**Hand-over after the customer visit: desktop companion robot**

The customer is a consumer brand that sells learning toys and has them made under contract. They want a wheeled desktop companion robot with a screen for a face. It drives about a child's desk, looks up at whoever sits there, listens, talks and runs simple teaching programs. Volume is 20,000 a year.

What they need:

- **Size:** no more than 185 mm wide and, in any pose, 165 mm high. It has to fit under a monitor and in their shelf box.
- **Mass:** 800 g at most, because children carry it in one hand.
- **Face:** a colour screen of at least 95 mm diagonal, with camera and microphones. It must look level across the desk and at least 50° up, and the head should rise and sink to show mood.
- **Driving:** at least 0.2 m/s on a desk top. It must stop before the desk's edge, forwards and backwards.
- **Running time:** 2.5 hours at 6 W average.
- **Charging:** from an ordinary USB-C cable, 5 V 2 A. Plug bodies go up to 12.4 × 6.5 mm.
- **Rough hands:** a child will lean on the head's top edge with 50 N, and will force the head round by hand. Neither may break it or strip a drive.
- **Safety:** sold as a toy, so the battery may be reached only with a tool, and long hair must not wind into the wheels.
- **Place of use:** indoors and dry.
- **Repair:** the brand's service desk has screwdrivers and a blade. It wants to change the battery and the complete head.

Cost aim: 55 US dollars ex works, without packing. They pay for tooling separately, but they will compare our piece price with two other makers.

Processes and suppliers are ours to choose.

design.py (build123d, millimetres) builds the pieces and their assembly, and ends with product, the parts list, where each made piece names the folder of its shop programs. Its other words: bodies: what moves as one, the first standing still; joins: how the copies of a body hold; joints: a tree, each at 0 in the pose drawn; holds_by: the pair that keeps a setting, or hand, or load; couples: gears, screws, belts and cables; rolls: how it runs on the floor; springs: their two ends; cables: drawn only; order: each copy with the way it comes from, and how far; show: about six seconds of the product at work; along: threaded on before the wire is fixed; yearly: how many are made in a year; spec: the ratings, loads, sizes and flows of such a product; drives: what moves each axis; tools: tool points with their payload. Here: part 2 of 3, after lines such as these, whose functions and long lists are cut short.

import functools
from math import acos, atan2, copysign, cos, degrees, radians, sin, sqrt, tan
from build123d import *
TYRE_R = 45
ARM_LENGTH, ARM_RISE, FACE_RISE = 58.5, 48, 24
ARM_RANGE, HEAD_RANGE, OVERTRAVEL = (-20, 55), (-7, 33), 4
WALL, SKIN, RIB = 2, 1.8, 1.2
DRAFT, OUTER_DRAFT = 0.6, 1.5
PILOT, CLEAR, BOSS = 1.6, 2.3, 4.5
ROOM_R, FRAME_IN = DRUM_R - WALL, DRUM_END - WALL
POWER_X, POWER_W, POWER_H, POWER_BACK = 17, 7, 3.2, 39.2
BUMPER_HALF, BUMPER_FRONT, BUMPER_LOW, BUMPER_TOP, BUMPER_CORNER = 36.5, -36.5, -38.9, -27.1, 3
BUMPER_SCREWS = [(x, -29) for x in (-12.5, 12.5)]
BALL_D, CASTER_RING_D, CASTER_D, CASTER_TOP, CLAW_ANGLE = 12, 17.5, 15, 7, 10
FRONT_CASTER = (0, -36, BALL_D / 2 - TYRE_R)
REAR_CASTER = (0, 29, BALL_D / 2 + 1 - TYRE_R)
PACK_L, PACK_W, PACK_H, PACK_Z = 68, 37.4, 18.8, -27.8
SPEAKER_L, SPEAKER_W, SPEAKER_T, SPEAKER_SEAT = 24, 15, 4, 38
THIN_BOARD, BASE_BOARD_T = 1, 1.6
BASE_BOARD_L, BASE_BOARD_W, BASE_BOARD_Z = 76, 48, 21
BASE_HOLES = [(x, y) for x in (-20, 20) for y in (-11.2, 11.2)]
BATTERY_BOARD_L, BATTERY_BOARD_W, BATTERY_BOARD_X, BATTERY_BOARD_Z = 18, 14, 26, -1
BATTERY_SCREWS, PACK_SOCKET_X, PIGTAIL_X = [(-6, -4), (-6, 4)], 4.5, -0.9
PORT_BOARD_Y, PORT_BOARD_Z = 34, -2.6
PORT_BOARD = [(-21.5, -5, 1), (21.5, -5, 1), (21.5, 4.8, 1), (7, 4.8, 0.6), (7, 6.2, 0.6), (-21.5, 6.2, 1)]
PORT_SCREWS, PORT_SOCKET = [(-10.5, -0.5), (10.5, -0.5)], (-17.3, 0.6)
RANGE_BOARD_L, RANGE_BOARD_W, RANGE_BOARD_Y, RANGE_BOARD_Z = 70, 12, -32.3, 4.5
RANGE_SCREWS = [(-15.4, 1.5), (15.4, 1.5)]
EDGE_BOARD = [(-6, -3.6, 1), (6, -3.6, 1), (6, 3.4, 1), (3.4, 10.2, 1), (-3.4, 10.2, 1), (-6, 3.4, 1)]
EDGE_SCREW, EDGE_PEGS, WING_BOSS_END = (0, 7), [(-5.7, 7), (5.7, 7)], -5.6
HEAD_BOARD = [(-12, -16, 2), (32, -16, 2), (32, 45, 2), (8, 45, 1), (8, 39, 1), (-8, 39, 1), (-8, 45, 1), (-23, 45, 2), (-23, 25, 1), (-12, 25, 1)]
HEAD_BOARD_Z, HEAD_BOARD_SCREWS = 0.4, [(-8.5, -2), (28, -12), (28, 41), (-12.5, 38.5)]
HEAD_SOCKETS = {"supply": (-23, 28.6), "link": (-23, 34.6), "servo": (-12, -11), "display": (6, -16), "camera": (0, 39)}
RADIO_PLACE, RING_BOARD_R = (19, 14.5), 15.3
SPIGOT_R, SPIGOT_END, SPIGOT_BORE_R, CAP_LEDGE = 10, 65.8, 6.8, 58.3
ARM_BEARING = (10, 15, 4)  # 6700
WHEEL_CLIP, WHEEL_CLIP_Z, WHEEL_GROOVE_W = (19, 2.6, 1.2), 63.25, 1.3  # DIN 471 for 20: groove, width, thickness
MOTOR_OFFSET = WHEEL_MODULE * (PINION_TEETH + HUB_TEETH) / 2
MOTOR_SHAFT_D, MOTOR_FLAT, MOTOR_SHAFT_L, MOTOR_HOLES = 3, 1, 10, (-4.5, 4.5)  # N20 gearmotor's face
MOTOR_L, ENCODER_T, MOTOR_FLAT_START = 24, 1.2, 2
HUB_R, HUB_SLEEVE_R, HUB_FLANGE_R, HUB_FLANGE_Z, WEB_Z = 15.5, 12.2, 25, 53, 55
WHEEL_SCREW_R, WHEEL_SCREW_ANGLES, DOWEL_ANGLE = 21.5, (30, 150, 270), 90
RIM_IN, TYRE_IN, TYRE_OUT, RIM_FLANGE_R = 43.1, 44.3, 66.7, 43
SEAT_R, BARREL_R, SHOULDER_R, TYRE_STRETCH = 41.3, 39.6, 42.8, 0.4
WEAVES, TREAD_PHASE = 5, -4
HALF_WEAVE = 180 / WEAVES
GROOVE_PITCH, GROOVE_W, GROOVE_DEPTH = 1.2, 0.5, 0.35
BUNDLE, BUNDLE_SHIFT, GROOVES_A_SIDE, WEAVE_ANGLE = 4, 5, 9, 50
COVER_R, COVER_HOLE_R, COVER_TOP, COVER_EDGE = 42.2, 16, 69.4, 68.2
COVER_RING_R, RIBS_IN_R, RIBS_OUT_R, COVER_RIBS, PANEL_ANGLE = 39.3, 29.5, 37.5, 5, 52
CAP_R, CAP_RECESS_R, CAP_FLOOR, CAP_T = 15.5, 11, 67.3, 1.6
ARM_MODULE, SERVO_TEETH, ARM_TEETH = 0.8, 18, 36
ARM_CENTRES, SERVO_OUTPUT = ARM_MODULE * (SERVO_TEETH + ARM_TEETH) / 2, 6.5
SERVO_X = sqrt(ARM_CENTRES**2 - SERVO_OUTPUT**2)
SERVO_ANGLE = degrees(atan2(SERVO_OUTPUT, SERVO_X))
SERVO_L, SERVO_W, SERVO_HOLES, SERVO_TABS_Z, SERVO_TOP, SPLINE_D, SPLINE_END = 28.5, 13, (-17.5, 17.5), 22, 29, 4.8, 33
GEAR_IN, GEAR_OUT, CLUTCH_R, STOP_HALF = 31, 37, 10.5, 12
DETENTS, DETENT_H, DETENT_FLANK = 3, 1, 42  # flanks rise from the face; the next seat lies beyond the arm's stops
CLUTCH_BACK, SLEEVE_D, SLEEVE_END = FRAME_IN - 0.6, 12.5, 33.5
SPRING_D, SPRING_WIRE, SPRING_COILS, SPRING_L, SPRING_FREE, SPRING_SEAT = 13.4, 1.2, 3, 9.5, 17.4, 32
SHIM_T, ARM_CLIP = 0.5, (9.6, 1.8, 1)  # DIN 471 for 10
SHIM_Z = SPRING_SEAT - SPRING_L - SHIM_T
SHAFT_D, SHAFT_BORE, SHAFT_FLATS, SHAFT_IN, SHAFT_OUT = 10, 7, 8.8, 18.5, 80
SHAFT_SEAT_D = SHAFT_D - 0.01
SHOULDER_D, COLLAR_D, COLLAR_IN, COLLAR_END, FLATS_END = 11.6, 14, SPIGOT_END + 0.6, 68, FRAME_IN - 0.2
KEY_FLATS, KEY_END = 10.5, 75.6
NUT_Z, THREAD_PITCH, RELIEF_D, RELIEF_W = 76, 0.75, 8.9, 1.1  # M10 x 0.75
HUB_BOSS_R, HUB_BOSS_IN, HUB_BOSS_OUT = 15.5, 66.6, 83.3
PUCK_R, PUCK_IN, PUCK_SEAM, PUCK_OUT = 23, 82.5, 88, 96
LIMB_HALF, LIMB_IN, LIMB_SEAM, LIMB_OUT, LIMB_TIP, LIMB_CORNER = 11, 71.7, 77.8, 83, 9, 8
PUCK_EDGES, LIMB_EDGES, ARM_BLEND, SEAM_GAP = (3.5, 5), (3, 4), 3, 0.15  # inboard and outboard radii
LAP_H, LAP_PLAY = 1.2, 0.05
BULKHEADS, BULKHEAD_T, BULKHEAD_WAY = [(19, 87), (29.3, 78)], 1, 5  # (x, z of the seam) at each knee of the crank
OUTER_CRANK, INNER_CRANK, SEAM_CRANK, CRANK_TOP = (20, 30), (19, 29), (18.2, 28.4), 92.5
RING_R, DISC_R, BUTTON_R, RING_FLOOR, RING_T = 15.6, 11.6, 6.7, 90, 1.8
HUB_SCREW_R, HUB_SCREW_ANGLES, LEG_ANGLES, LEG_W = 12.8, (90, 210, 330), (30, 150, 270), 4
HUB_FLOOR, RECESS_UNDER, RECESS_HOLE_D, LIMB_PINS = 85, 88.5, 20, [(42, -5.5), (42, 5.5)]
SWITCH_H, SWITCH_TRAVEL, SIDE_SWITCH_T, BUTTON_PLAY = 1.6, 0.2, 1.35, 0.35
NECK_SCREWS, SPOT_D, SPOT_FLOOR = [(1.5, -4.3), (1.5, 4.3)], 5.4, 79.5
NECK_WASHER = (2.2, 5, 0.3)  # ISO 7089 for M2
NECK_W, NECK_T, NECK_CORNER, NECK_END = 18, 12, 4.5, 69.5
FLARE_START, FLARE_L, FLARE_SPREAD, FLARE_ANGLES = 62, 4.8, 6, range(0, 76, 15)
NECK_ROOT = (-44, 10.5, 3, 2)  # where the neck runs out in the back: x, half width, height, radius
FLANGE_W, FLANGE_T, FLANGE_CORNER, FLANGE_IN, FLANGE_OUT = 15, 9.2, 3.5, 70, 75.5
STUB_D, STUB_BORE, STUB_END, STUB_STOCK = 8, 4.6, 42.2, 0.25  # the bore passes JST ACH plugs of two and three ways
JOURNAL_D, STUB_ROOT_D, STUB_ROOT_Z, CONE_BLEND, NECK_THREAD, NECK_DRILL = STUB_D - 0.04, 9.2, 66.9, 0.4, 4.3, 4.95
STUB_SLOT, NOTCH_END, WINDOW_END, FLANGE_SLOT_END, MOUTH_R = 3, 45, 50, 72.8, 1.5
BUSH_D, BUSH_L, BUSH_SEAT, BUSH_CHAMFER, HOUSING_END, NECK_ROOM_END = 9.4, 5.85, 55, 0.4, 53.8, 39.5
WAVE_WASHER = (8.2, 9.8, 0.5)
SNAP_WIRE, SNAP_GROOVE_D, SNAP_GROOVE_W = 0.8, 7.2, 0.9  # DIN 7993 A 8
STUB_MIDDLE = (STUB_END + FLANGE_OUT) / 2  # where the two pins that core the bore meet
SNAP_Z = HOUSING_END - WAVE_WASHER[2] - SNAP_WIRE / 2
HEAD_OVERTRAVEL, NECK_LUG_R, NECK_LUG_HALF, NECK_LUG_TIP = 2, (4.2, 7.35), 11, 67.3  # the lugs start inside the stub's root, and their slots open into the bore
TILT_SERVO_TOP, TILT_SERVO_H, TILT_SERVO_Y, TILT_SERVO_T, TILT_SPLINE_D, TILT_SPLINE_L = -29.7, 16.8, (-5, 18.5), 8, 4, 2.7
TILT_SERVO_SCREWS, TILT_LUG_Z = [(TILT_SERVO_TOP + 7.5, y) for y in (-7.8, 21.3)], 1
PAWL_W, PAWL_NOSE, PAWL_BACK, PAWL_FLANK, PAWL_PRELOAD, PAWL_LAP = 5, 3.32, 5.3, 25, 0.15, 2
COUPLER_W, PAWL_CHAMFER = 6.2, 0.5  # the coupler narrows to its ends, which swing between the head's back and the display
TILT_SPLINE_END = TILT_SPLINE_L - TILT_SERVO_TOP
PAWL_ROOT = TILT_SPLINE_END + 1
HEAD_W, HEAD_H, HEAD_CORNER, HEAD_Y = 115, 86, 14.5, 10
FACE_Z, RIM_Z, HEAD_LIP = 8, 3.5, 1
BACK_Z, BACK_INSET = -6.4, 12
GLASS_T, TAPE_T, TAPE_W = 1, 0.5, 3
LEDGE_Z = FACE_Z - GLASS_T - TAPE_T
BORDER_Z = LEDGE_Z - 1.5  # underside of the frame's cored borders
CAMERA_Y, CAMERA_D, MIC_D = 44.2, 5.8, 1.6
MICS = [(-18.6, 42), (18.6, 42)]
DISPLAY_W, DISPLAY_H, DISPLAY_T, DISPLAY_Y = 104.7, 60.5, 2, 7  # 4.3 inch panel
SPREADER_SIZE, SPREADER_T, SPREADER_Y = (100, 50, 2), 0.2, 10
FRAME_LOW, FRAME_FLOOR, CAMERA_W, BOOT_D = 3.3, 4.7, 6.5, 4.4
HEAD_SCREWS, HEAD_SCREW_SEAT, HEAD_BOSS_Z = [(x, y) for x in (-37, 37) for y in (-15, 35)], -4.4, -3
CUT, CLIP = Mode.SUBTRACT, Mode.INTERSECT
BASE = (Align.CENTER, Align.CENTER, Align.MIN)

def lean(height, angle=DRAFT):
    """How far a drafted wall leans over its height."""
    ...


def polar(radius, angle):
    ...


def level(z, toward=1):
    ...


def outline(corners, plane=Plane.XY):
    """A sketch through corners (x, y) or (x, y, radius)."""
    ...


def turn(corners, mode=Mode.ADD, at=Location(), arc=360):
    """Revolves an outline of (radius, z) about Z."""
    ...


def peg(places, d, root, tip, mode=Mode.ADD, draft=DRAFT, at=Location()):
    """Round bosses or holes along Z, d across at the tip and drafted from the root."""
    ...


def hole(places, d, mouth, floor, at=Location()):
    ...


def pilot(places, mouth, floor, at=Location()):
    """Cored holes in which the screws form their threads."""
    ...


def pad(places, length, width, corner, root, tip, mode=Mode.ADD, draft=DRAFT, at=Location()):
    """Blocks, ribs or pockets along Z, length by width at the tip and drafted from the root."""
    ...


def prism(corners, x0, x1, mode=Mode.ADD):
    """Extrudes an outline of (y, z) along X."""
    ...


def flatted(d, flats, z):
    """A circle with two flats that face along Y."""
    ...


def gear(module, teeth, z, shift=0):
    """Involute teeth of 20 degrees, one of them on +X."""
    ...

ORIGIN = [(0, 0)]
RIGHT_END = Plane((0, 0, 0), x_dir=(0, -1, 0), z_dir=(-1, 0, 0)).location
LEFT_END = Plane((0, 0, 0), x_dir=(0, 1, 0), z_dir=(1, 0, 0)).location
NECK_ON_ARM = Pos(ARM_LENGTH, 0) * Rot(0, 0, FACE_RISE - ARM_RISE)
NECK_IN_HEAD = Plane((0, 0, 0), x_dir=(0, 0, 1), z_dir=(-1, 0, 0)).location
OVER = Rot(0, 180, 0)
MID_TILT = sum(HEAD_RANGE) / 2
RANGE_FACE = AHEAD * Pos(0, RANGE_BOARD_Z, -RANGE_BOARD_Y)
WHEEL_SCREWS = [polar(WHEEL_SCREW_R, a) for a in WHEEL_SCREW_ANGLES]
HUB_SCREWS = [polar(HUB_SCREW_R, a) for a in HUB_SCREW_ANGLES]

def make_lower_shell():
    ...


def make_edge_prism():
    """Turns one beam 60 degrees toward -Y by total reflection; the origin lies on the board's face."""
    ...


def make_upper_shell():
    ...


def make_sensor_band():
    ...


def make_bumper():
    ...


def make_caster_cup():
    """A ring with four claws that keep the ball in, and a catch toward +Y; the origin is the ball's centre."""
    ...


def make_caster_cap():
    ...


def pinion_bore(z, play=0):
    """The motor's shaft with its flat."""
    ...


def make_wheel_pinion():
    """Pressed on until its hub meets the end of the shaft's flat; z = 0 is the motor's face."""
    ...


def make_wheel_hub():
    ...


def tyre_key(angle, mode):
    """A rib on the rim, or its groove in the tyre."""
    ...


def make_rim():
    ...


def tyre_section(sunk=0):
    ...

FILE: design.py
def tread_grooves():
    """Half a weave, laid flat: a bundle of grooves swings from the middle to each shoulder, between straight ones."""
    reach, half = 16, GROOVE_W / 2
    run, stagger = BUNDLE_SHIFT * GROOVE_PITCH / tan(radians(WEAVE_ANGLE)), GROOVE_PITCH * 0.95
    knee = lambda k: -run / 2 - (k - (BUNDLE - 1) / 2) * stagger
    with BuildSketch(Plane((SEAT_R - 3, 0, (TYRE_IN + TYRE_OUT) / 2), x_dir=(0, 1, 0), z_dir=(1, 0, 0))) as grooves:
        for k in range(GROOVES_A_SIDE):
            lane = (k + 0.5) * GROOVE_PITCH
            if k < BUNDLE:
                out, start, slant = lane + BUNDLE_SHIFT * GROOVE_PITCH, knee(k), half * tan(radians(WEAVE_ANGLE / 2))
                add(outline([
                    (-reach, lane - half), (start + slant, lane - half, 3.5), (start + run + slant, out - half, 3), (reach, out - half),
                    (reach, out + half), (start + run - slant, out + half, 3.5), (start - slant, lane + half, 3), (-reach, lane + half),
                ]))
            else:
                stop = knee(BUNDLE - 1) + (k - BUNDLE + 1) * run / BUNDLE_SHIFT - 1.9
                add(outline([(-reach, lane - half), (stop, lane - half), (stop, lane + half), (-reach, lane + half)]))
            if k < BUNDLE_SHIFT:
                start = knee(0) + k * run / BUNDLE_SHIFT + 1.9
                add(outline([(start, lane - half), (reach, lane - half), (reach, lane + half), (start, lane + half)]))
        mirror(about=Plane.XZ)
    return grooves.sketch


def make_tyre():
    with BuildPart() as sector:
        revolve(tyre_section().rotate(Axis.Z, -HALF_WEAVE / 2), Axis.Z, HALF_WEAVE)
        extrude(tread_grooves(), 10, dir=(1, 0, 0), mode=CUT)
        revolve(tyre_section(GROOVE_DEPTH).rotate(Axis.Z, -HALF_WEAVE / 2), Axis.Z, HALF_WEAVE)
        tyre_key(0, CUT)
    at_end = lambda face: abs(abs(degrees(atan2(face.center().Y, face.center().X))) - HALF_WEAVE / 2) < 0.01
    half = Compound([face for face in sector.faces() if not at_end(face)]).rotate(Axis.Z, HALF_WEAVE / 2)
    weave = [half, half.mirror(Plane.XZ)]
    return Solid(Shell([face for k in range(WEAVES) for half in weave for face in half.rotate(Axis.Z, TREAD_PHASE + 2 * HALF_WEAVE * k).faces()]))


def cover_face(radius):
    return COVER_TOP - (COVER_TOP - COVER_EDGE) * (radius - COVER_HOLE_R) / (COVER_RING_R - COVER_HOLE_R)


def make_wheel_cover():
    pilot_r, pitch = BARREL_R - 0.2, (RIBS_OUT_R - RIBS_IN_R) / (COVER_RIBS - 0.5)
    with BuildPart() as cover:
        turn([
            (COVER_HOLE_R, COVER_TOP - SKIN), (pilot_r - 1.3, COVER_EDGE - SKIN), (pilot_r - 1.2, TYRE_OUT - 2), (pilot_r - 0.3, TYRE_OUT - 2),
            (pilot_r, TYRE_OUT - 1.5), (pilot_r, TYRE_OUT), (COVER_R, TYRE_OUT), (COVER_R, TYRE_OUT + 0.9, 0.5), (COVER_RING_R + 0.8, COVER_EDGE + 0.2, 1),
            (COVER_RING_R, COVER_EDGE + 0.2), (COVER_RING_R - 0.3, COVER_EDGE), (COVER_HOLE_R, COVER_TOP, 0.4),
        ])
        sunk = lambda r0, r1, depth: [(r0, cover_face(r0) + 0.5), (r0 + 0.15, cover_face(r0) - depth), (r1 - 0.15, cover_face(r1) - depth), (r1, cover_face(r1) + 0.5)]
        for panel in (0, 180):
            for r in (RIBS_IN_R + k * pitch for k in range(COVER_RIBS)):
                turn(sunk(r, r + pitch / 2, 0.45), CUT, Rot(0, 0, panel + PANEL_ANGLE / 2 + 1), 178 - PANEL_ANGLE)
            turn(sunk(RIBS_IN_R, RIBS_OUT_R, 0.25), CUT, Rot(0, 0, panel - PANEL_ANGLE / 2), PANEL_ANGLE)
        peg(WHEEL_SCREWS, BOSS - 0.2, cover_face(WHEEL_SCREW_R) - 1, WEB_Z + WALL)
        pilot(WHEEL_SCREWS, WEB_Z + WALL, TYRE_OUT)
    return cover.part


CAP_BARB_Z = CAP_LEDGE - 0.7


def make_hub_cap():
    """Two catches hold it in the spigot; their backs slope at 40 degrees, so that it pulls out by its bar."""
    r, tip = SPIGOT_BORE_R - 0.1, CAP_BARB_Z - 1.8
    with BuildPart() as catches:
        turn([(r - 1.25, SPIGOT_END), (r - 1.1, tip), (r - 0.2, tip), (r + 0.6, CAP_BARB_Z - 0.2), (r + 0.6, CAP_BARB_Z), (r, CAP_LEDGE), (r, SPIGOT_END)], at=Rot(0, 0, 90))
        pad(ORIGIN, 20, LEG_W, 0, SPIGOT_END, tip, CLIP)
    with BuildPart() as cap:
        turn([
            (0, SPIGOT_END), (CAP_RECESS_R + 1, SPIGOT_END), (CAP_RECESS_R + 1.8, COVER_TOP - CAP_T), (CAP_R, COVER_TOP - CAP_T), (CAP_R, COVER_TOP, 0.4),
            (CAP_RECESS_R + 0.5, COVER_TOP, 0.8), (CAP_RECESS_R - 0.5, CAP_FLOOR, 0.8), (0, CAP_FLOOR),
        ])
        add(catches.part)
        for angle in (55, 235):  # guides
            turn([(r - 1.2, SPIGOT_END), (r - 1.1, SPIGOT_END - 2.8), (r - 0.05, SPIGOT_END - 2.8), (r, SPIGOT_END)], at=Rot(0, 0, angle), arc=70)
        pad(ORIGIN, 2, 2 * CAP_RECESS_R + 0.6, 0, CAP_FLOOR - 0.3, COVER_TOP - 0.1, draft=1)  # finger bar
    return cap.part


# Arm drive


def make_arm_shaft():
    r, screw, bore, key, groove = SHAFT_SEAT_D / 2, SHAFT_D / 2, SHAFT_BORE / 2, COLLAR_D / 2, ARM_CLIP[0] / 2
    clip_in = SHIM_Z - ARM_CLIP[2]
    with BuildPart() as shaft:
        turn([
            (bore, SHAFT_IN), (r - 0.4, SHAFT_IN), (r, SHAFT_IN + 0.4), (r, clip_in), (groove, clip_in), (groove, clip_in + 1.1), (r, clip_in + 1.1),
            (r, SPIGOT_END), (SHOULDER_D / 2, SPIGOT_END), (SHOULDER_D / 2, COLLAR_IN), (key, COLLAR_IN),
            (key, KEY_END - 0.4), (key - 0.4, KEY_END), (RELIEF_D / 2, KEY_END), (RELIEF_D / 2, KEY_END + RELIEF_W),
            (screw, KEY_END + RELIEF_W), (screw, SHAFT_OUT - 0.5), (screw - 0.5, SHAFT_OUT), (bore, SHAFT_OUT),
        ])
        for flats, start, end in ((SHAFT_FLATS, SHAFT_IN, FLATS_END), (KEY_FLATS, COLLAR_END, KEY_END)):
            pad([(0, side * (flats / 2 + 1)) for side in (-1, 1)], COLLAR_D, 2, 0, start, end, CUT, 0)
    return shaft.part


def detents(mode, more=0):
    """V-shaped face teeth between the clutch hub and the gear."""
    tip, root = GEAR_OUT - DETENT_H - more, GEAR_OUT + 0.2
    half = 0.3 + (root - tip) / tan(radians(DETENT_FLANK))
    with BuildPart() as one:
        prism([(-half, root), (-0.3, tip), (0.3, tip), (half, root)], 7.5 - 15 * more, CLUTCH_R - 0.4 + 15 * more)
    add([one.part.rotate(Axis.Z, 360 / DETENTS * k) for k in range(DETENTS)], mode=mode)


def make_clutch_hub():
    back = CLUTCH_BACK
    with BuildPart() as hub:
        turn([(0, SLEEVE_END), (SLEEVE_D / 2 - 0.3, SLEEVE_END), (SLEEVE_D / 2, SLEEVE_END + 0.6), (SLEEVE_D / 2 + 0.04, GEAR_OUT + 0.1), (CLUTCH_R, GEAR_OUT + 0.1),
              (CLUTCH_R + 0.1, back), (5.9, back), (5.8, FRAME_IN), (0, FRAME_IN)])
        turn([(CLUTCH_R - 1, GEAR_OUT + 0.6), (CLUTCH_R + 3.7, GEAR_OUT + 0.6), (CLUTCH_R + 3.8, back), (CLUTCH_R - 1, back)], at=Rot(0, 0, -STOP_HALF), arc=2 * STOP_HALF)
        detents(Mode.ADD)
        extrude(flatted(SHAFT_D + 0.06, SHAFT_FLATS + 0.06, back + 0.3), SLEEVE_END - back - 0.3, taper=-DRAFT, mode=CUT)
        hole(ORIGIN, SHAFT_D + 0.06, FRAME_IN, back + 0.3)
    return hub.part


GEAR_PHASE = (SERVO_ANGLE - ARM_RISE) % (360 / ARM_TEETH)


def make_arm_gear():
    with BuildPart() as wheel:
        extrude(gear(ARM_MODULE, ARM_TEETH, GEAR_IN).rotate(Axis.Z, GEAR_PHASE), GEAR_OUT - GEAR_IN)
        turn([(SPRING_D / 2 + 0.3, GEAR_IN), (SPRING_D / 2 + 0.2, SPRING_SEAT), (0, SPRING_SEAT), (0, GEAR_IN)], CUT)
        turn([(7.9, GEAR_IN), (8, GEAR_OUT - 2.6), (11.2, GEAR_OUT - 2.6), (11.3, GEAR_IN)], CUT)
        hole(ORIGIN, SHAFT_D + 0.25, GEAR_IN, GEAR_OUT)
        peg(ORIGIN, SLEEVE_D + 0.25, GEAR_OUT, SLEEVE_END - 0.3, CUT)
        detents(CUT, 0.02)
    return wheel.part


def spline(d, z):
    """A servo's serrated output."""
    return outline([polar(d / 2 - 0.2 * (k % 2), 360 / 40 * k) for k in range(40)], Plane.XY.offset(z))


def make_servo_pinion():
    start = SERVO_TOP + 0.5
    with BuildPart() as pinion:
        extrude(gear(ARM_MODULE, SERVO_TEETH, start), GEAR_OUT - start)
        extrude(spline(SPLINE_D, start), SPLINE_END - start, dir=(0, 0, 1), mode=CUT)
        peg(ORIGIN, 7, GEAR_OUT, SPLINE_END + 1.5, CUT, 2)
        hole(ORIGIN, CLEAR, SPLINE_END, GEAR_OUT)
    return pinion.part


def make_clutch_spring():
    """The room that the coil takes: 31 N as fitted, at which the greased detents slip at 0.4 N m (0.3 to 0.55 with friction)."""
    with BuildPart() as spring:
        Cylinder(SPRING_D / 2, SPRING_L, align=BASE)
        hole(ORIGIN, SPRING_D - 2 * SPRING_WIRE, 0, SPRING_L)
    return spring.part


def make_cable_bush():
    """Its bore passes a JST ACH plug of four ways."""
    r, bore = SHAFT_BORE / 2 + 0.2, SHAFT_BORE / 2 - 0.6
    with BuildPart() as bush:
        turn([(bore, -3), (r - 0.35, -3), (r, -2.3), (r, 0), (r + 0.65, 0), (r + 0.65, 0.9, 0.3), (bore, 0.9, 0.7)])
    return bush.part


def make_hub_boss():
    r, floor, inside = HUB_BOSS_R, COLLAR_END + WALL, HUB_BOSS_R - SKIN
    flare = lean(HUB_BOSS_OUT - HUB_BOSS_IN)
    with BuildPart() as boss:
        turn([
            (0, COLLAR_END), (inside - flare, COLLAR_END), (inside - flare + 0.1, HUB_BOSS_IN), (r - flare, HUB_BOSS_IN), (r, HUB_BOSS_OUT - 0.4),
            (r - 0.3, HUB_BOSS_OUT), (inside, HUB_BOSS_OUT), (inside - flare, floor, 0.5), (0, floor),
        ])
        extrude(flatted(COLLAR_D + 4.4, KEY_FLATS + 4.8, floor), NUT_Z - floor, taper=DRAFT)
        peg(HUB_SCREWS, BOSS - 0.2, floor, HUB_BOSS_OUT)
        for angle in HUB_SCREW_ANGLES:
            pad([(9.2, 0)], 4.2, RIB, 0, floor, NUT_Z - 1, at=Rot(0, 0, angle))
        peg([polar(r - SKIN / 2 - 0.2, 180)], 1.3, HUB_BOSS_OUT, HUB_BOSS_OUT + 1.5, draft=2)  # dowel
        pilot(HUB_SCREWS, HUB_BOSS_OUT, HUB_BOSS_OUT - 6.5)
        peg([polar(HUB_SCREW_R - 0.3, a) for a in HUB_SCREW_ANGLES], 1.8, COLLAR_END, HUB_BOSS_OUT - 8.5, CUT)  # coring
        extrude(flatted(COLLAR_D + 0.04, KEY_FLATS + 0.04, COLLAR_END), NUT_Z - COLLAR_END, taper=-DRAFT, mode=CUT)
    return boss.part


# Arm


@functools.cache
def arm_body(inset=0, taper=0):
    """The arm's skin, or what lies that far inside it: a round hub and a cranked limb along X. Tapered, it opens outboard."""
    half, rim, skew = LIMB_HALF - inset, PUCK_R - inset, radians(ARM_RISE - FACE_RISE)
    tip = lambda y: (ARM_LENGTH + (LIMB_TIP - inset + y * sin(skew)) / cos(skew), y, LIMB_CORNER - inset)
    mitre = inset * tan(radians(22.5))
    with BuildPart() as arm:
        extrude(outline([(12, -half), tip(-half), tip(half), (12, half)], level(LIMB_IN - 1)), PUCK_OUT - LIMB_IN, dir=(0, 0, 1))
        if taper:
            draft(arm.faces().filter_by(Axis.Z, reverse=True), level(PUCK_SEAM), -taper)
        extrude(outline([
            (10, CRANK_TOP - inset), (OUTER_CRANK[0] - mitre, CRANK_TOP - inset, 6 - inset), (OUTER_CRANK[1] - mitre, LIMB_OUT - inset, 2 + inset),
            (80, LIMB_OUT - inset), (80, LIMB_IN + inset), (INNER_CRANK[1] + mitre, LIMB_IN + inset, 5 - inset),
            (INNER_CRANK[0] - 1 + mitre, PUCK_IN + 1 + inset, 2 + inset), (10, PUCK_IN + 1 + inset),
        ], Plane.XZ), 20, both=True, mode=CLIP)
        for way, radius in zip((-1, 1), LIMB_EDGES):
            faces = [f for f in arm.faces() if way * f.normal_at().Z > 0.3 and abs(f.center().Y) < 2 and f.bounding_box().size.Y > LIMB_HALF]
            edges = [e for f in faces for e in f.edges()]
            fillet([e for e in edges if edges.count(e) == 1 and e.center().X > 12.1], radius - inset)
        turn([(0, PUCK_IN + inset), (rim - lean(PUCK_SEAM - PUCK_IN - inset, taper), PUCK_IN + inset, PUCK_EDGES[0] - inset),
              (rim + lean(PUCK_OUT - inset - PUCK_SEAM, taper), PUCK_OUT - inset, PUCK_EDGES[1] - inset), (0, PUCK_OUT - inset)], at=Rot(0, 0, 180))
        if not inset:
            fillet(arm.edges(Select.NEW), ARM_BLEND)
    return arm.part


def arm_side(way, gap=SEAM_GAP / 2):
    """All that lies outboard (1) or inboard (-1) of the arm's seam."""
    seam = [(-60, PUCK_SEAM), (SEAM_CRANK[0], PUCK_SEAM, 4), (SEAM_CRANK[1], LIMB_SEAM, 4), (110, LIMB_SEAM)]
    with BuildPart() as side:
        corners = [(x, z + way * gap, *rest) for x, z, *rest in seam] + [(110, LIMB_SEAM + way * 60), (-60, LIMB_SEAM + way * 60)]
        extrude(outline(corners, Plane.XZ), 60, both=True)
    return side.part


def arm_lap(inset, taper=0):
    """The wall from that far under the skin inward, as high as the cemented lap that closes the two shells to a box."""
    with BuildPart() as lap:
        add(arm_body(inset))
        add(arm_body(SKIN, taper), mode=CUT)
        add(arm_side(-1, -LAP_H), mode=CLIP)
    return lap.part


def bulkheads(way):
    """One shell's half of the walls that keep the box square at the crank; the head's lead passes between them."""
    with BuildPart() as ribs:
        for x, z in BULKHEADS:
            pad([(x, side * (BULKHEAD_WAY + LIMB_HALF) / 2) for side in (-1, 1)], BULKHEAD_T, LIMB_HALF, 0, z + way * 10, z - way * 1.5)
        add(arm_body(SKIN / 2 + LAP_PLAY), mode=CLIP)
        add(arm_side(way, LAP_PLAY / 2), mode=CLIP)
    return ribs.part


STUB_FLOOR = FLANGE_OUT + 1.5


def make_outer_arm_shell():
    wall_r = RING_R + 0.1
    with BuildPart() as shell:
        add(arm_body())
        add(arm_body(SKIN), mode=CUT)
        add(arm_side(1), mode=CLIP)
        add(bulkheads(1))
        add(arm_lap(SKIN / 2), mode=CUT)
        peg(ORIGIN, 2 * (wall_r + RIB), PUCK_OUT - 1, RECESS_UNDER)
        peg(HUB_SCREWS, BOSS, RECESS_UNDER + 0.5, HUB_FLOOR)
        peg(NECK_SCREWS, BOSS, SPOT_FLOOR, STUB_FLOOR, at=NECK_ON_ARM)
        pad([(NECK_SCREWS[0][0], 0)], SPOT_D + 2.2, SPOT_D + 2.2 + 2 * NECK_SCREWS[1][1], SPOT_D / 2 + 1, LIMB_OUT - 1, SPOT_FLOOR - 1.2, at=NECK_ON_ARM)
        peg(LIMB_PINS, BOSS - 0.3, LIMB_OUT - 1, LIMB_SEAM)
        peg(ORIGIN, 2 * wall_r, PUCK_OUT, RING_FLOOR, CUT)
        hole(ORIGIN, RECESS_HOLE_D, RECESS_UNDER, RING_FLOOR)  # for the ring board's sockets and the head's lead
        pad([(RECESS_HOLE_D / 2, 0)], 9, 6, 1, RECESS_UNDER, RING_FLOOR, CUT)
        for angle in LEG_ANGLES:  # slots for the ring's catches
            turn([(wall_r - 2, RECESS_UNDER), (wall_r, RECESS_UNDER), (wall_r, RING_FLOOR), (wall_r - 2, RING_FLOOR)], CUT, Rot(0, 0, angle - 9), 18)
        peg(HUB_SCREWS, CLEAR, HUB_FLOOR, RING_FLOOR, CUT, 1)
        peg(NECK_SCREWS, SPOT_D - 0.1, LIMB_OUT + 0.5, SPOT_FLOOR, CUT, 1, NECK_ON_ARM)
        hole(NECK_SCREWS, CLEAR, STUB_FLOOR, SPOT_FLOOR, NECK_ON_ARM)
        hole(LIMB_PINS, 2.1, LIMB_SEAM, LIMB_OUT - SKIN)
    return shell.part


def stub_pocket(mode):
    pad(ORIGIN, FLANGE_T + 0.1, FLANGE_W + 0.1, FLANGE_CORNER, NECK_END - 1, FLANGE_OUT, mode, 1, NECK_ON_ARM)


def make_inner_arm_shell():
    collar = NECK_END + 0.2
    with BuildPart() as shell:
        add(arm_body())
        add(arm_body(SKIN, DRAFT), mode=CUT)
        add(arm_side(-1), mode=CLIP)
        add(arm_lap(SKIN / 2 + LAP_PLAY, DRAFT))
        add(bulkheads(-1))
        pad(ORIGIN, NECK_T + 0.3, NECK_W + 0.3, NECK_CORNER + 0.2, LIMB_IN + 0.8, collar, draft=12, at=NECK_ON_ARM)
        pad(ORIGIN, FLANGE_T + 2.6, FLANGE_W + 2.6, FLANGE_CORNER + 1.3, LIMB_IN + 1, STUB_FLOOR, at=NECK_ON_ARM)
        peg(ORIGIN, 2 * HUB_BOSS_R + 3, PUCK_IN + 1, HUB_FLOOR, draft=20)
        peg(LIMB_PINS, BOSS - 1, LIMB_IN + 1, LIMB_SEAM - 0.1)
        peg(LIMB_PINS, 1.8, LIMB_SEAM - 0.1, LIMB_SEAM + 2, draft=2)
        hole(ORIGIN, 2 * HUB_BOSS_R + 0.2, PUCK_IN - 1, HUB_BOSS_OUT)
        hole(ORIGIN, 19, PUCK_IN, HUB_FLOOR)
        hole(HUB_SCREWS, CLEAR, PUCK_IN, HUB_FLOOR)
        hole([polar(HUB_BOSS_R - SKIN / 2 - 0.2, 180)], 1.6, PUCK_IN, HUB_FLOOR)
        stub_pocket(CUT)
        pad([(-3, 0)], 9.4, 3.2, 1.5, STUB_FLOOR + 1, FLANGE_OUT - 0.5, CUT, at=NECK_ON_ARM)  # way for the harness
        hole(NECK_SCREWS, CLEAR, FLANGE_OUT, STUB_FLOOR, NECK_ON_ARM)
    return shell.part


RING_UNDER, RING_BOARD_TOP, CATCH_Z = PUCK_OUT - RING_T, RING_FLOOR + THIN_BOARD, RECESS_UNDER - 0.8


def make_light_ring():
    """Three catches whose backs slope at 35 degrees draw it in; it is prised out at its notch to reach the hub's screws."""
    tip, leg = CATCH_Z - 1.9, RING_R + lean(RING_UNDER - RECESS_UNDER)
    with BuildPart() as one:  # a catch
        turn([(leg - 1.25, RING_UNDER), (leg - 1.1, tip), (leg - 0.2, tip), (leg + 0.55, CATCH_Z - 0.3), (leg + 0.55, CATCH_Z), (leg, RECESS_UNDER), (RING_R, RING_UNDER)], at=Rot(0, 0, 180))
        pad([(leg, 0)], 6, LEG_W, 0, RING_UNDER, tip, CLIP)
    with BuildPart() as ring:
        turn([(DISC_R + 0.1, RING_UNDER), (RING_R, RING_UNDER), (RING_R - 0.03, PUCK_OUT, 0.3), (DISC_R + 0.1, PUCK_OUT, 0.3)])
        add([one.part.rotate(Axis.Z, angle) for angle in LEG_ANGLES])
        pad([(RING_R, 0)], 1.6, 2.6, 0.4, PUCK_OUT, RING_UNDER, CUT, at=Rot(0, 0, HUB_SCREW_ANGLES[1]))  # notch for a blade
    return ring.part


def make_ring_disc():
    bore, flange = BUTTON_R + 0.15, RING_UNDER - 1.1
    with BuildPart() as disc:
        turn([(bore, RING_UNDER), (DISC_R - 2.6, RING_UNDER), (DISC_R - 2.5, flange), (DISC_R + 0.8, flange), (DISC_R + 0.8, RING_UNDER), (DISC_R, RING_UNDER),
              (DISC_R, PUCK_OUT, 0.25), (DISC_R - 0.7, PUCK_OUT), (DISC_R - 0.85, PUCK_OUT - 0.25), (DISC_R - 1, PUCK_OUT), (bore, PUCK_OUT, 0.25)])
        pad([(DISC_R + 1.8, side * (LEG_W / 2 + 0.9)) for side in (-1, 1)], 3, RIB, 0, RING_UNDER, flange, at=Rot(0, 0, LEG_ANGLES[0]))  # fork round a catch
        peg([polar(DISC_R - 1.3, a) for a in LEG_ANGLES], 2, flange, RING_BOARD_TOP, draft=2)  # feet
    return disc.part


def make_ring_button():
    seat, stem = RING_UNDER - BUTTON_PLAY, RING_BOARD_TOP + SWITCH_H
    flange = seat - 1
    with BuildPart() as button:
        turn([(0, stem), (1.1, stem), (1.2, RING_UNDER), (BUTTON_R - 1.3, RING_UNDER), (BUTTON_R - 1.2, flange), (BUTTON_R + 1, flange),
              (BUTTON_R + 1, seat), (BUTTON_R, seat), (BUTTON_R, PUCK_OUT, 0.25), (0, PUCK_OUT)])
    return button.part


# Neck


def cable_mouth(end, floor, angle):
    """A slot from one end of the stub, toward +Y turned by angle, whose floor rounds into the bore."""
    inward, r = copysign(1, floor - end), STUB_BORE / 2 - 0.05
    deepest = floor + inward * (MOUTH_R + 0.3)
    with BuildPart() as slot:
        turn([(0, end), (STUB_D, end), (STUB_D, floor), (r, floor, MOUTH_R), (r, deepest), (0, deepest)])
        pad([(0, STUB_D / 2)], STUB_SLOT - 2 * lean(deepest - end, 1), STUB_D, 0, end, deepest, CLIP, 1)
    add(slot.part.rotate(Axis.Z, angle), mode=CUT)


def stub_blank():
    """The stub as it is cast: a flange with the head's two stop lugs, and a forked pin; X points out of the face."""
    inner, outer = NECK_LUG_R
    with BuildPart() as stub:
        pad(ORIGIN, FLANGE_T, FLANGE_W, FLANGE_CORNER, FLANGE_IN, FLANGE_OUT, draft=1)
        peg(ORIGIN, STUB_ROOT_D - 0.06, FLANGE_IN, STUB_ROOT_Z - 0.5)
        peg(ORIGIN, JOURNAL_D + 2 * STUB_STOCK, STUB_ROOT_Z - 0.5, STUB_END)
        for angle in (90, 270):
            turn([(inner, FLANGE_IN), (inner + 0.08, NECK_LUG_TIP), (outer - 0.08, NECK_LUG_TIP), (outer, FLANGE_IN)],
                 at=Rot(0, 0, angle + MID_TILT - NECK_LUG_HALF), arc=2 * NECK_LUG_HALF)
        for end in (STUB_END, FLANGE_OUT):
            peg(ORIGIN, STUB_BORE - 1.2, end, STUB_MIDDLE, CUT, 1)
        cable_mouth(FLANGE_OUT, FLANGE_SLOT_END, 90)
        cable_mouth(STUB_END, WINDOW_END, MID_TILT)
        pad([(0, -3)], STUB_SLOT - 2 * lean(NOTCH_END - STUB_END, 1), 6, 0, STUB_END, NOTCH_END, CUT, 1, Rot(0, 0, MID_TILT))
    return stub.part


CONE_START = STUB_ROOT_Z - (STUB_ROOT_D - JOURNAL_D) / 2


def make_neck_stub():
    """The journal runs out in a cone, which eases the stress there and seats in the outer bush."""
    r, groove = JOURNAL_D / 2, (SNAP_Z - SNAP_GROOVE_W / 2, SNAP_Z + SNAP_GROOVE_W / 2)
    with BuildPart() as stub:
        add(stub_blank())
        turn([(r - 0.3, STUB_END), (r, STUB_END + 0.3), (r, groove[0]), (SNAP_GROOVE_D / 2, groove[0]), (SNAP_GROOVE_D / 2, groove[1]), (r, groove[1]),
              (r, CONE_START, CONE_BLEND), (STUB_ROOT_D / 2, STUB_ROOT_Z), (STUB_D, STUB_ROOT_Z), (STUB_D, STUB_END)], CUT)
        hole(ORIGIN, STUB_BORE, STUB_END, FLANGE_OUT)
        hole(NECK_SCREWS, 2, FLANGE_OUT, FLANGE_OUT - NECK_THREAD)  # M2
        hole(NECK_SCREWS, 1.6, FLANGE_OUT, FLANGE_OUT - NECK_DRILL)
    return stub.part

def make_neck_bush():
    bore, r = STUB_D / 2 + 0.06, BUSH_D / 2 + 0.04
    with BuildPart() as bush:
        turn([(bore, 0), (r - 0.15, 0), (r, 0.4), (r, BUSH_L), (bore + BUSH_CHAMFER, BUSH_L), (bore, BUSH_L - BUSH_CHAMFER)])
    return bush.part


def make_servo_coupler():
    """The head's clutch: two springy pawls press into the stub's slots, and ride out at 0.1 N m, before the servo stalls."""
    start, slope, more = 0.3 - TILT_SERVO_TOP, tan(radians(PAWL_FLANK)), lean(STUB_END - PAWL_ROOT)
    flank = sqrt((JOURNAL_D / 2) ** 2 - (STUB_SLOT / 2) ** 2) - PAWL_PRELOAD  # where it meets the slot's edge
    back = [(PAWL_W / 2, PAWL_BACK + more - PAWL_CHAMFER), (PAWL_W / 2 - PAWL_CHAMFER, PAWL_BACK + more)]
    front = [(STUB_SLOT / 2 - (flank - PAWL_NOSE) / slope, PAWL_NOSE - more), (PAWL_W / 2, flank - more + (PAWL_W - STUB_SLOT) / 2 * slope)]
    section, end = (half + [(-x, y) for x, y in half[::-1]] for half in (front + back, [(COUPLER_W / 2, PAWL_NOSE), *back]))
    with BuildPart() as coupler:
        extrude(outline(end + [(-x, -y) for x, y in end], level(PAWL_ROOT, -1)), PAWL_ROOT - start, dir=(0, 0, -1), taper=DRAFT)
        for side in (-1, 1):
            extrude(outline([(side * x, side * y) for x, y in section], level(PAWL_ROOT)), STUB_END + PAWL_LAP - PAWL_ROOT, dir=(0, 0, 1), taper=DRAFT)
        extrude(spline(TILT_SPLINE_D - 0.06, start), TILT_SPLINE_END - start, dir=(0, 0, 1), mode=CUT)
        hole(ORIGIN, 2.2, TILT_SPLINE_END, PAWL_ROOT)
    return coupler.part


# Head

BACK_SLOPE = degrees(atan2(BACK_INSET, RIM_Z - BACK_Z))


@functools.cache
def head_body(inset=0, top=FACE_Z):
    """The head's skin, or what lies that far inside it: a thin rim, and a back that tapers behind it."""
    knee = RIM_Z + inset * tan(radians(BACK_SLOPE / 2))
    size = (HEAD_W - 2 * inset - 0.2, HEAD_H - 2 * inset - 0.2, HEAD_CORNER - inset - 0.1)
    with BuildPart() as head:
        pad([(0, HEAD_Y)], *size, top, knee, draft=OUTER_DRAFT)
        with BuildSketch(level(knee, -1)):
            with Locations((0, -HEAD_Y)):
                RectangleRounded(*size)
        extrude(amount=knee - BACK_Z - inset, taper=BACK_SLOPE)
        fillet(head.edges().group_by(Axis.Z)[0], 5 - inset)
        fillet([e for e in head.edges() if abs(e.center().Z - knee) < 0.01], 2.6 - inset)
    return head.part


def neck_section(x, front_half=NECK_W / 2, front=NECK_T / 2, front_corner=NECK_CORNER):
    """The neck across X: its back stays as it is, while its front may spread toward the rim."""
    more = lean(x + NECK_END)
    back = [(side * (NECK_W / 2 + more), -NECK_T / 2 - more, NECK_CORNER) for side in (-1, 1)]
    return outline(back + [(side * (front_half + more), front + more, front_corner) for side in (1, -1)], Plane.YZ.offset(x))


def neck_flare(angle):
    """A section of the blend from the neck into the rim, at that angle along its arc."""
    spread = (1 - cos(radians(angle))) / (1 - cos(radians(FLARE_ANGLES[-1])))
    x = -FLARE_START + FLARE_L * sin(radians(angle)) / sin(radians(FLARE_ANGLES[-1]))
    return neck_section(x, NECK_W / 2 + FLARE_SPREAD * spread, NECK_T / 2 + 1.3 * spread, NECK_CORNER - 2.3 * spread)


def neck_room(x0, x1, half, floor, mode):
    prism([(-half, floor, 2.7), (half, floor, 2.7), (half + 1, FACE_Z), (-half - 1, FACE_Z)], x0, x1, mode)


def make_head_shell():
    lip_size = (HEAD_W - 2 * HEAD_LIP, HEAD_H - 2 * HEAD_LIP, HEAD_CORNER - HEAD_LIP)
    inner, outer, swing = NECK_LUG_R[0] - 0.2, NECK_LUG_R[1] + 0.25, HEAD_RANGE[1] - MID_TILT + HEAD_OVERTRAVEL + NECK_LUG_HALF
    with BuildPart() as shell:
        add(head_body())
        fillet(shell.edges().group_by(Axis.Z)[-1], 0.4)
        loft([neck_section(-NECK_END), neck_flare(0)], ruled=True)
        loft([neck_flare(angle) for angle in FLARE_ANGLES])
        loft([neck_flare(FLARE_ANGLES[-1]), neck_section(*NECK_ROOT)], ruled=True)
        add(head_body(SKIN, FACE_Z + 1), mode=CUT)
        pad([(-HOUSING_END - 1.5, 0)], 3, BUSH_D + 2 * SKIN - 0.2, 0, -1, LEDGE_Z - 0.2)  # bush housing
        neck_room(-HOUSING_END, -NECK_ROOM_END, 6.6, -WAVE_WASHER[1] / 2 - 0.1, CUT)
        pad([(0, HEAD_Y)], *lip_size, FACE_Z + 1, LEDGE_Z, CUT)
        turn([(0, NECK_END), (BUSH_D / 2 + 0.2, NECK_END), (BUSH_D / 2, NECK_END - 0.4), (BUSH_D / 2, BUSH_SEAT), (STUB_D / 2 + 0.25, BUSH_SEAT),
              (STUB_D / 2 + 0.25, HOUSING_END - 1), (0, HOUSING_END - 1)], CUT, NECK_IN_HEAD)
        for angle in (90, 270):  # the ends of these slots stop the stub's lugs
            turn([(inner, NECK_END), (inner + 0.03, NECK_LUG_TIP - 0.5), (outer - 0.03, NECK_LUG_TIP - 0.5), (outer, NECK_END)], CUT, NECK_IN_HEAD * Rot(0, 0, angle - swing), 2 * swing)
        pad([(0, y) for y in (-6.65, 6.65)], 3.2, 1.2, 0.55, NECK_LUG_TIP, HEAD_W / 2 + 1, CUT, at=NECK_IN_HEAD)  # coring
        peg(TILT_SERVO_SCREWS, BOSS - 0.2, BACK_Z + 1, TILT_LUG_Z)
        pilot(TILT_SERVO_SCREWS, TILT_LUG_Z, BACK_Z + SKIN)
        pad([RADIO_PLACE], 27, 20, 1, BACK_Z + SKIN + 0.1, BACK_Z + SKIN - 0.3, CUT)  # room for the radio module
        peg([(-30, HEAD_SOCKETS["supply"][1] + side * 2) for side in (-1, 1)], 2, BACK_Z + 1, 0)  # grip for the sleeved lead
        peg(HEAD_SCREWS, 6.8, BACK_Z + 1, HEAD_BOSS_Z)
        peg(HEAD_SCREWS, 4.4, BACK_Z, HEAD_SCREW_SEAT, CUT, 1)
        hole(HEAD_SCREWS, CLEAR, HEAD_SCREW_SEAT, HEAD_BOSS_Z)
        pad([(3 * k + 6, 12) for k in range(-5, 6)], 1.2, 14, 0.55, BACK_Z + SKIN + 0.1, BACK_Z - 0.1, CUT)  # vents
    return shell.part


def display_pocket(mode):
    pad([(0, DISPLAY_Y)], DISPLAY_W + 0.7, DISPLAY_H + 0.7, 0.5, LEDGE_Z + 1, FRAME_FLOOR, mode)
    peg(HEAD_BOARD_SCREWS[-1:], 3.4, LEDGE_Z + 1, FRAME_FLOOR, mode)  # over the screw at its edge


def make_head_frame():
    servo_x = TILT_SERVO_TOP + TILT_SERVO_H / 2
    top_band = HEAD_Y + HEAD_H / 2 - 8.8
    with BuildPart() as frame:
        add(head_body(SKIN + 0.15, LEDGE_Z))
        split(bisect_by=Plane.XY.offset(FRAME_LOW))
        display_pocket(CUT)
        pad([(x, top_band) for x in (-25, 25)], 40, 9.4, 2, FRAME_LOW, BORDER_Z, CUT)
        pad([(0, -27)], 88, 3.8, 1.5, FRAME_LOW, BORDER_Z, CUT)
        pad([(TILT_SERVO_TOP - 15, 0)], 32, 13.4, 0, FRAME_LOW - 1, LEDGE_Z + 1, CUT)
        pad([(servo_x, sum(TILT_SERVO_Y) / 2)], TILT_SERVO_H + 1, 35, 1, FRAME_LOW - 1, LEDGE_Z + 1, CUT)
        pad([(HEAD_SOCKETS["display"][0], -19.5)], 17, 6, 1, FRAME_LOW - 1, FRAME_FLOOR + 0.1, CUT)
        pad([(0, CAMERA_Y - 1.5)], CAMERA_W + 0.2, CAMERA_W + 3.2, 0.3, FRAME_LOW, BORDER_Z, CUT)
        peg(HEAD_SCREWS, BOSS, FRAME_LOW, HEAD_BOSS_Z)
        peg(HEAD_BOARD_SCREWS, BOSS, FRAME_FLOOR, HEAD_BOARD_Z)
        peg([p for p in HEAD_BOARD_SCREWS if p[1] > DISPLAY_Y + DISPLAY_H / 2 + 3], BOSS, LEDGE_Z - 1, HEAD_BOARD_Z)
        pilot(HEAD_SCREWS, HEAD_BOSS_Z, FRAME_FLOOR)
        pilot(HEAD_BOARD_SCREWS, HEAD_BOARD_Z, LEDGE_Z)
        hole([(0, CAMERA_Y)], CAMERA_D, FRAME_LOW, LEDGE_Z)
        hole(MICS, BOOT_D, FRAME_LOW, LEDGE_Z)
    return frame.part


TAPE_SIZE = (HEAD_W - 2 * SKIN - 0.4, HEAD_H - 2 * SKIN - 0.4, HEAD_CORNER - SKIN - 0.2)
TAPE_HOLE = (TAPE_SIZE[0] - 2 * TAPE_W, TAPE_SIZE[1] - 2 * TAPE_W, TAPE_SIZE[2] - TAPE_W - 2)


def make_face_tape():
    with BuildPart() as tape:
        with BuildSketch():
            RectangleRounded(*TAPE_SIZE)
            RectangleRounded(*TAPE_HOLE, mode=CUT)
        extrude(amount=TAPE_T)
    return tape.part


def make_microphone_boot():
    low, high, r = HEAD_BOARD_Z - 0.45, FACE_Z - GLASS_T + 0.45, BOOT_D / 2
    with BuildPart() as boot:
        turn([(MIC_D / 2, low), (r + 0.5, low), (r + 0.5, BORDER_Z), (r, BORDER_Z), (r, high - 0.4), (r - 0.4, high), (MIC_D / 2, high)])
    return boot.part


# Boards


def rectangle(length, width, corner):
    return [(x * length / 2, y * width / 2, corner) for x, y in ((-1, -1), (1, -1), (1, 1), (-1, 1))]


def bare_board(corners, screws, thickness=THIN_BOARD):
    with BuildPart() as board:
        extrude(outline(corners), thickness, dir=(0, 0, 1))
        hole(screws, 2.2, 0, thickness)
    return board.part


def make_base_board():
    return bare_board(rectangle(BASE_BOARD_L, BASE_BOARD_W, 2), BASE_HOLES, BASE_BOARD_T)


def make_port_board():
    return bare_board(PORT_BOARD, PORT_SCREWS)


def make_range_board():
    return bare_board(rectangle(RANGE_BOARD_L, RANGE_BOARD_W, 1), RANGE_SCREWS)


def make_edge_board():
    return bare_board(EDGE_BOARD, [EDGE_SCREW])


def make_battery_board():
    return bare_board(rectangle(BATTERY_BOARD_L, BATTERY_BOARD_W, 1), BATTERY_SCREWS, BASE_BOARD_T)


def turned_over(points):
    """The head board lies with its parts toward the back of the head."""
    return [(-x, *rest) for x, *rest in points]


def make_head_board():
    with BuildPart() as board:
        add(bare_board(turned_over(HEAD_BOARD), turned_over(HEAD_BOARD_SCREWS)))
        hole(turned_over(MICS), 0.5, 0, THIN_BOARD)
    return board.part


def make_ring_board():
    with BuildPart() as board:
        with BuildSketch():
            Circle(RING_BOARD_R)
            with PolarLocations(RING_BOARD_R + 0.5, len(LEG_ANGLES), LEG_ANGLES[0]):
                RectangleRounded(4.2, LEG_W + 1.2, 0.8, mode=CUT)
        extrude(amount=THIN_BOARD)
        hole(HUB_SCREWS, 2.2, 0, THIN_BOARD)
    return board.part


# Bought parts


def make_screw(d, length, head_d, head_h, point):
    """A pan head screw with a cross recess."""
    with BuildPart() as screw:
        tip = d / 10 if point > d / 2 else d / 2 - point
        turn([(0, -length), (tip, -length), (d / 2, point - length), (d / 2, 0), (head_d / 2, 0), (head_d / 2, head_h / 2), (head_d / 3, head_h), (0, head_h)])
        for angle in (0, 90):
            pad(ORIGIN, d / 2, d / 5, 0, head_h, head_h / 3, CUT, 0, Rot(0, 0, angle) * Pos(d / 4, 0))
            pad(ORIGIN, d / 2, d / 5, 0, head_h, head_h / 3, CUT, 0, Rot(0, 0, angle) * Pos(-d / 4, 0))
    return screw.part


def make_tapping_screw(length):
    return make_screw(2, length, 3.8, 1.66, 1.6)


def make_machine_screw(d, length):
    return make_screw(d, length, 2 * d, 0.8 * d, 0.12 * d)


def make_ring(bore, outside, width):
    """A bearing's ring, a shim or a washer."""
    with BuildPart() as ring:
        Cylinder(outside / 2, width, align=BASE)
        hole(ORIGIN, bore, 0, width)
    return ring.part


def make_inner_ring(bore, outside, width):
    return make_ring(bore, bore + (outside - bore) / 3, width)


def make_outer_ring(bore, outside, width):
    return make_ring(bore + (outside - bore) / 3 + 0.1, outside, width)


def make_circlip(groove, width, thickness):
    r = groove / 2
    with BuildPart() as clip:
        with BuildSketch():
            with Locations((0, -width / 5)):
                Circle(r + width * 0.8)
            with Locations(*[(side * width * 0.8, r + width * 0.55) for side in (-1, 1)]):
                Circle(width * 0.7)
                Circle(width * 0.3, mode=CUT)
            Circle(r, mode=CUT)
            Rectangle(width * 0.5, groove, align=(Align.CENTER, Align.MIN), mode=CUT)
        extrude(amount=thickness)
    return clip.part


def make_snap_ring():
    with BuildPart() as ring:
        with BuildSketch(Plane.XZ):
            with Locations(((SNAP_GROOVE_D + SNAP_WIRE) / 2, 0)):
                Circle(SNAP_WIRE / 2)
        revolve(axis=Axis.Z, revolution_arc=320)
    return ring.part


def make_shaft_nut():
    with BuildPart() as nut:
        with BuildSketch():
            RegularPolygon(6.5, 6, major_radius=False)
            Circle(SHAFT_D / 2, mode=CUT)
        extrude(amount=3)
    return nut.part


def make_ball():
    with BuildPart() as ball:
        Sphere(BALL_D / 2)
    return ball.part


def make_gearmotor():
    """Gearbox, motor, and encoder board with its magnet; the face is at z = 0."""
    with BuildPart() as motor:
        pad(ORIGIN, 10, 12, 0.8, 0, -9, draft=0)
        extrude(flatted(12, 10, -9).rotate(Axis.Z, 90), 9 - MOTOR_L)
        pad([(0, 1.5)], 11, 15, 1, -MOTOR_L, -MOTOR_L - ENCODER_T, draft=0)
        peg(ORIGIN, 9, -MOTOR_L - ENCODER_T, -MOTOR_L - 4.5, draft=0)
        peg(ORIGIN, 4, 0, 0.7, draft=0)
        hole(ORIGIN, MOTOR_SHAFT_D + 0.06, 0.7, -4)
        hole([(0, y) for y in MOTOR_HOLES], 1.6, 0, -2.8)
    return motor.part


def make_motor_shaft():
    with BuildPart() as shaft:
        peg(ORIGIN, MOTOR_SHAFT_D, -3.95, MOTOR_FLAT_START, draft=0)
        extrude(pinion_bore(MOTOR_FLAT_START), MOTOR_SHAFT_L - MOTOR_FLAT_START)
    return shaft.part


def make_arm_servo():
    with BuildPart() as servo:
        pad(ORIGIN, SERVO_W, SERVO_L, 1, SERVO_TOP - 30, SERVO_TOP - 3, draft=0)
        pad(ORIGIN, SERVO_W, 2 * SERVO_HOLES[1] + 4.4, 1, SERVO_TABS_Z - 2, SERVO_TABS_Z, draft=0)
        peg([(0, SERVO_OUTPUT)], 12, SERVO_TOP - 3, SERVO_TOP, draft=0)
        hole([(0, SERVO_OUTPUT)], SPLINE_D + 0.06, SERVO_TOP, SERVO_TOP - 4)
        hole([(0, y) for y in SERVO_HOLES], CLEAR, SERVO_TABS_Z - 2, SERVO_TABS_Z)
    return servo.part


def make_arm_servo_output():
    with BuildPart() as output:
        peg(ORIGIN, SPLINE_D, SERVO_TOP - 3.95, SERVO_TOP, draft=0)
        extrude(spline(SPLINE_D, SERVO_TOP), SPLINE_END - SERVO_TOP, dir=(0, 0, 1))
        hole(ORIGIN, 2, SPLINE_END, SPLINE_END - 4.5)
    return output.part


def make_head_servo():
    low, high = TILT_SERVO_Y
    with BuildPart() as servo:
        pad([(TILT_SERVO_TOP + TILT_SERVO_H / 2, (low + high) / 2)], TILT_SERVO_H, high - low, 1, -TILT_SERVO_T / 2, TILT_SERVO_T / 2, draft=0)
        pad([(TILT_SERVO_SCREWS[0][0], (low + high) / 2)], 5, high - low + 10, 2, TILT_LUG_Z, TILT_LUG_Z + 1, draft=0)
        hole(TILT_SERVO_SCREWS, CLEAR, TILT_LUG_Z, TILT_LUG_Z + 1)
        hole(ORIGIN, TILT_SPLINE_D + 0.06, -TILT_SERVO_TOP, -TILT_SERVO_TOP - 4, NECK_IN_HEAD)
    return servo.part


def make_head_servo_output():
    with BuildPart() as output:
        peg(ORIGIN, TILT_SPLINE_D, -TILT_SERVO_TOP - 3.95, -TILT_SERVO_TOP, draft=0)
        extrude(spline(TILT_SPLINE_D, -TILT_SERVO_TOP), TILT_SPLINE_L, dir=(0, 0, 1))
        hole(ORIGIN, 2, TILT_SPLINE_END, TILT_SPLINE_END - 4)
    return output.part


def make_battery():
    with BuildPart() as pack:
        with BuildSketch(Plane.YZ):
            SlotOverall(PACK_W, PACK_H)
        extrude(amount=PACK_L / 2, both=True)
    return pack.part


def make_speaker():
    with BuildPart() as speaker:
        pad(ORIGIN, SPEAKER_L, SPEAKER_W, 2, 0, SPEAKER_T, draft=0)
        pad(ORIGIN, SPEAKER_L - 6, SPEAKER_W - 6, 2, SPEAKER_T, SPEAKER_T - 0.6, CUT, 0)
    return speaker.part


def make_face_glass():
    with BuildPart() as glass:
        pad([(0, HEAD_Y)], HEAD_W - 2 * HEAD_LIP - 0.4, HEAD_H - 2 * HEAD_LIP - 0.4, HEAD_CORNER - HEAD_LIP - 0.2, 0, GLASS_T, draft=0)
        hole([(0, CAMERA_Y)], CAMERA_D, 0, GLASS_T)
        hole(MICS, MIC_D, 0, GLASS_T)
    return glass.part


def make_display():
    with BuildPart() as display:
        pad(ORIGIN, DISPLAY_W, DISPLAY_H, 0.5, 0, DISPLAY_T, draft=0)
    return display.part


def make_heat_spreader():
    with BuildPart() as sheet:
        pad(ORIGIN, *SPREADER_SIZE, 0, -SPREADER_T, draft=0)
    return sheet.part


def make_camera():
    seat, front = BORDER_Z, FACE_Z - GLASS_T - 0.1
    with BuildPart() as camera:
        pad(ORIGIN, CAMERA_W, CAMERA_W, 0.3, seat - 2.2, seat, draft=0)
        turn([(0, seat), (CAMERA_D / 2 - 0.1, seat), (CAMERA_D / 2 - 0.1, front), (1.7, front), (0.8, front - 0.5), (0, front - 0.3)])
    return camera.part


def make_top_switch():
    with BuildPart() as switch:
        pad(ORIGIN, 3, 2.5, 0, 0, SWITCH_H - 0.4, draft=0)
        hole(ORIGIN, 1.56, SWITCH_H, 0.4)
    return switch.part


def make_side_switch():
    """Its plunger stands along Z and ends at z = SWITCH_H; the board lies toward +Y."""
    with BuildPart() as switch:
        pad(ORIGIN, 3.5, SIDE_SWITCH_T, 0, SWITCH_H - 3.55, SWITCH_H - 0.65, draft=0)
        hole(ORIGIN, 1.06, SWITCH_H, 0.4)
    return switch.part


def make_plunger(d):
    with BuildPart() as plunger:
        peg(ORIGIN, d, 0.4 + SWITCH_TRAVEL, SWITCH_H, draft=0)
    return plunger.part


# Places

AXLE = Pos(0, 0, TYRE_R)
RIGHT, LEFT = AXLE * RIGHT_END, AXLE * LEFT_END
WHEELS = (RIGHT, LEFT * Rot(0, 0, 30))
ARM = RIGHT * Rot(0, 0, ARM_RISE)
NECK = ARM * NECK_ON_ARM
NECK_AHEAD, NECK_UP = polar(ARM_LENGTH, ARM_RISE)
HEAD = AXLE * Pos(0, -NECK_AHEAD, NECK_UP) * Rot(90 - FACE_RISE, 0, 0)
MOTORS = (RIGHT * Rot(0, 0, 180) * Pos(MOTOR_OFFSET, 0, FRAME_IN), LEFT * Pos(MOTOR_OFFSET, 0, FRAME_IN))
MOTOR_CASES = (RIGHT * Pos(-MOTOR_OFFSET, 0, FRAME_IN), MOTORS[1])
SERVO = RIGHT * Pos(SERVO_X, 0)
SERVO_SPLINE = SERVO * Pos(0, SERVO_OUTPUT) * Rot(0, 0, SERVO_ANGLE + 180 / SERVO_TEETH)
CASTERS = (AXLE * Pos(*FRONT_CASTER), AXLE * Pos(*REAR_CASTER) * Rot(0, 0, 180))
PORT = AXLE * Pos(0, PORT_BOARD_Y, PORT_BOARD_Z)
RANGER = AXLE * RANGE_FACE * Pos(0, 0, -THIN_BOARD)
CLUTCH = NECK * Rot(0, 0, MID_TILT)
POWER_KEY = AXLE * Pos(POWER_X, POWER_BACK - SWITCH_H, PORT_BOARD_Z + THIN_BOARD + SIDE_SWITCH_T / 2) * Rot(-90, 0, 0)
RING_KEY = ARM * Pos(0, 0, RING_BOARD_TOP)


def seats(frame, places, z, over=False):
    """Places for screws whose heads bear at z; their shanks point down, or up if over."""
    return [frame * Pos(x, y, z) * (OVER if over else Location()) for x, y in places]


if __name__ == "__main__":
    cup, cap, ball, edge_board, edge_prism = make_caster_cup(), make_caster_cap(), make_ball(), make_edge_board(), make_edge_prism()
    gearmotor, motor_shaft, pinion = make_gearmotor(), make_motor_shaft(), make_wheel_pinion()
    hub, rim, tyre, cover = make_wheel_hub(), make_rim(), make_tyre(), make_wheel_cover()
    wheel_clip, neck_washer = make_circlip(*WHEEL_CLIP), make_ring(*NECK_WASHER)
    arm_inner, arm_outer = make_inner_ring(*ARM_BEARING), make_outer_ring(*ARM_BEARING)
    cable_bush, neck_bush, boot = make_cable_bush(), make_neck_bush(), make_microphone_boot()
    short, middle, long = make_tapping_screw(5), make_tapping_screw(8), make_tapping_screw(12)
    motor_screw, neck_screw = make_machine_screw(1.6, 4), make_machine_screw(2, 8)
    assembly = Compound(children=[
        AXLE * make_lower_shell(),  # Lower shell-1
        AXLE * make_upper_shell(),  # Upper shell-1
        AXLE * make_sensor_band(),  # Sensor band-1
        AXLE * make_bumper(),  # Bumper-1
        *[place * middle for place in seats(AXLE, BUMPER_SCREWS, BUMPER_TOP + SKIN)],  # Bumper screw
        *[place * cup for place in CASTERS],  # Caster cup
        *[place * cap for place in CASTERS],  # Caster cap
        *[place * ball for place in CASTERS],  # Caster ball
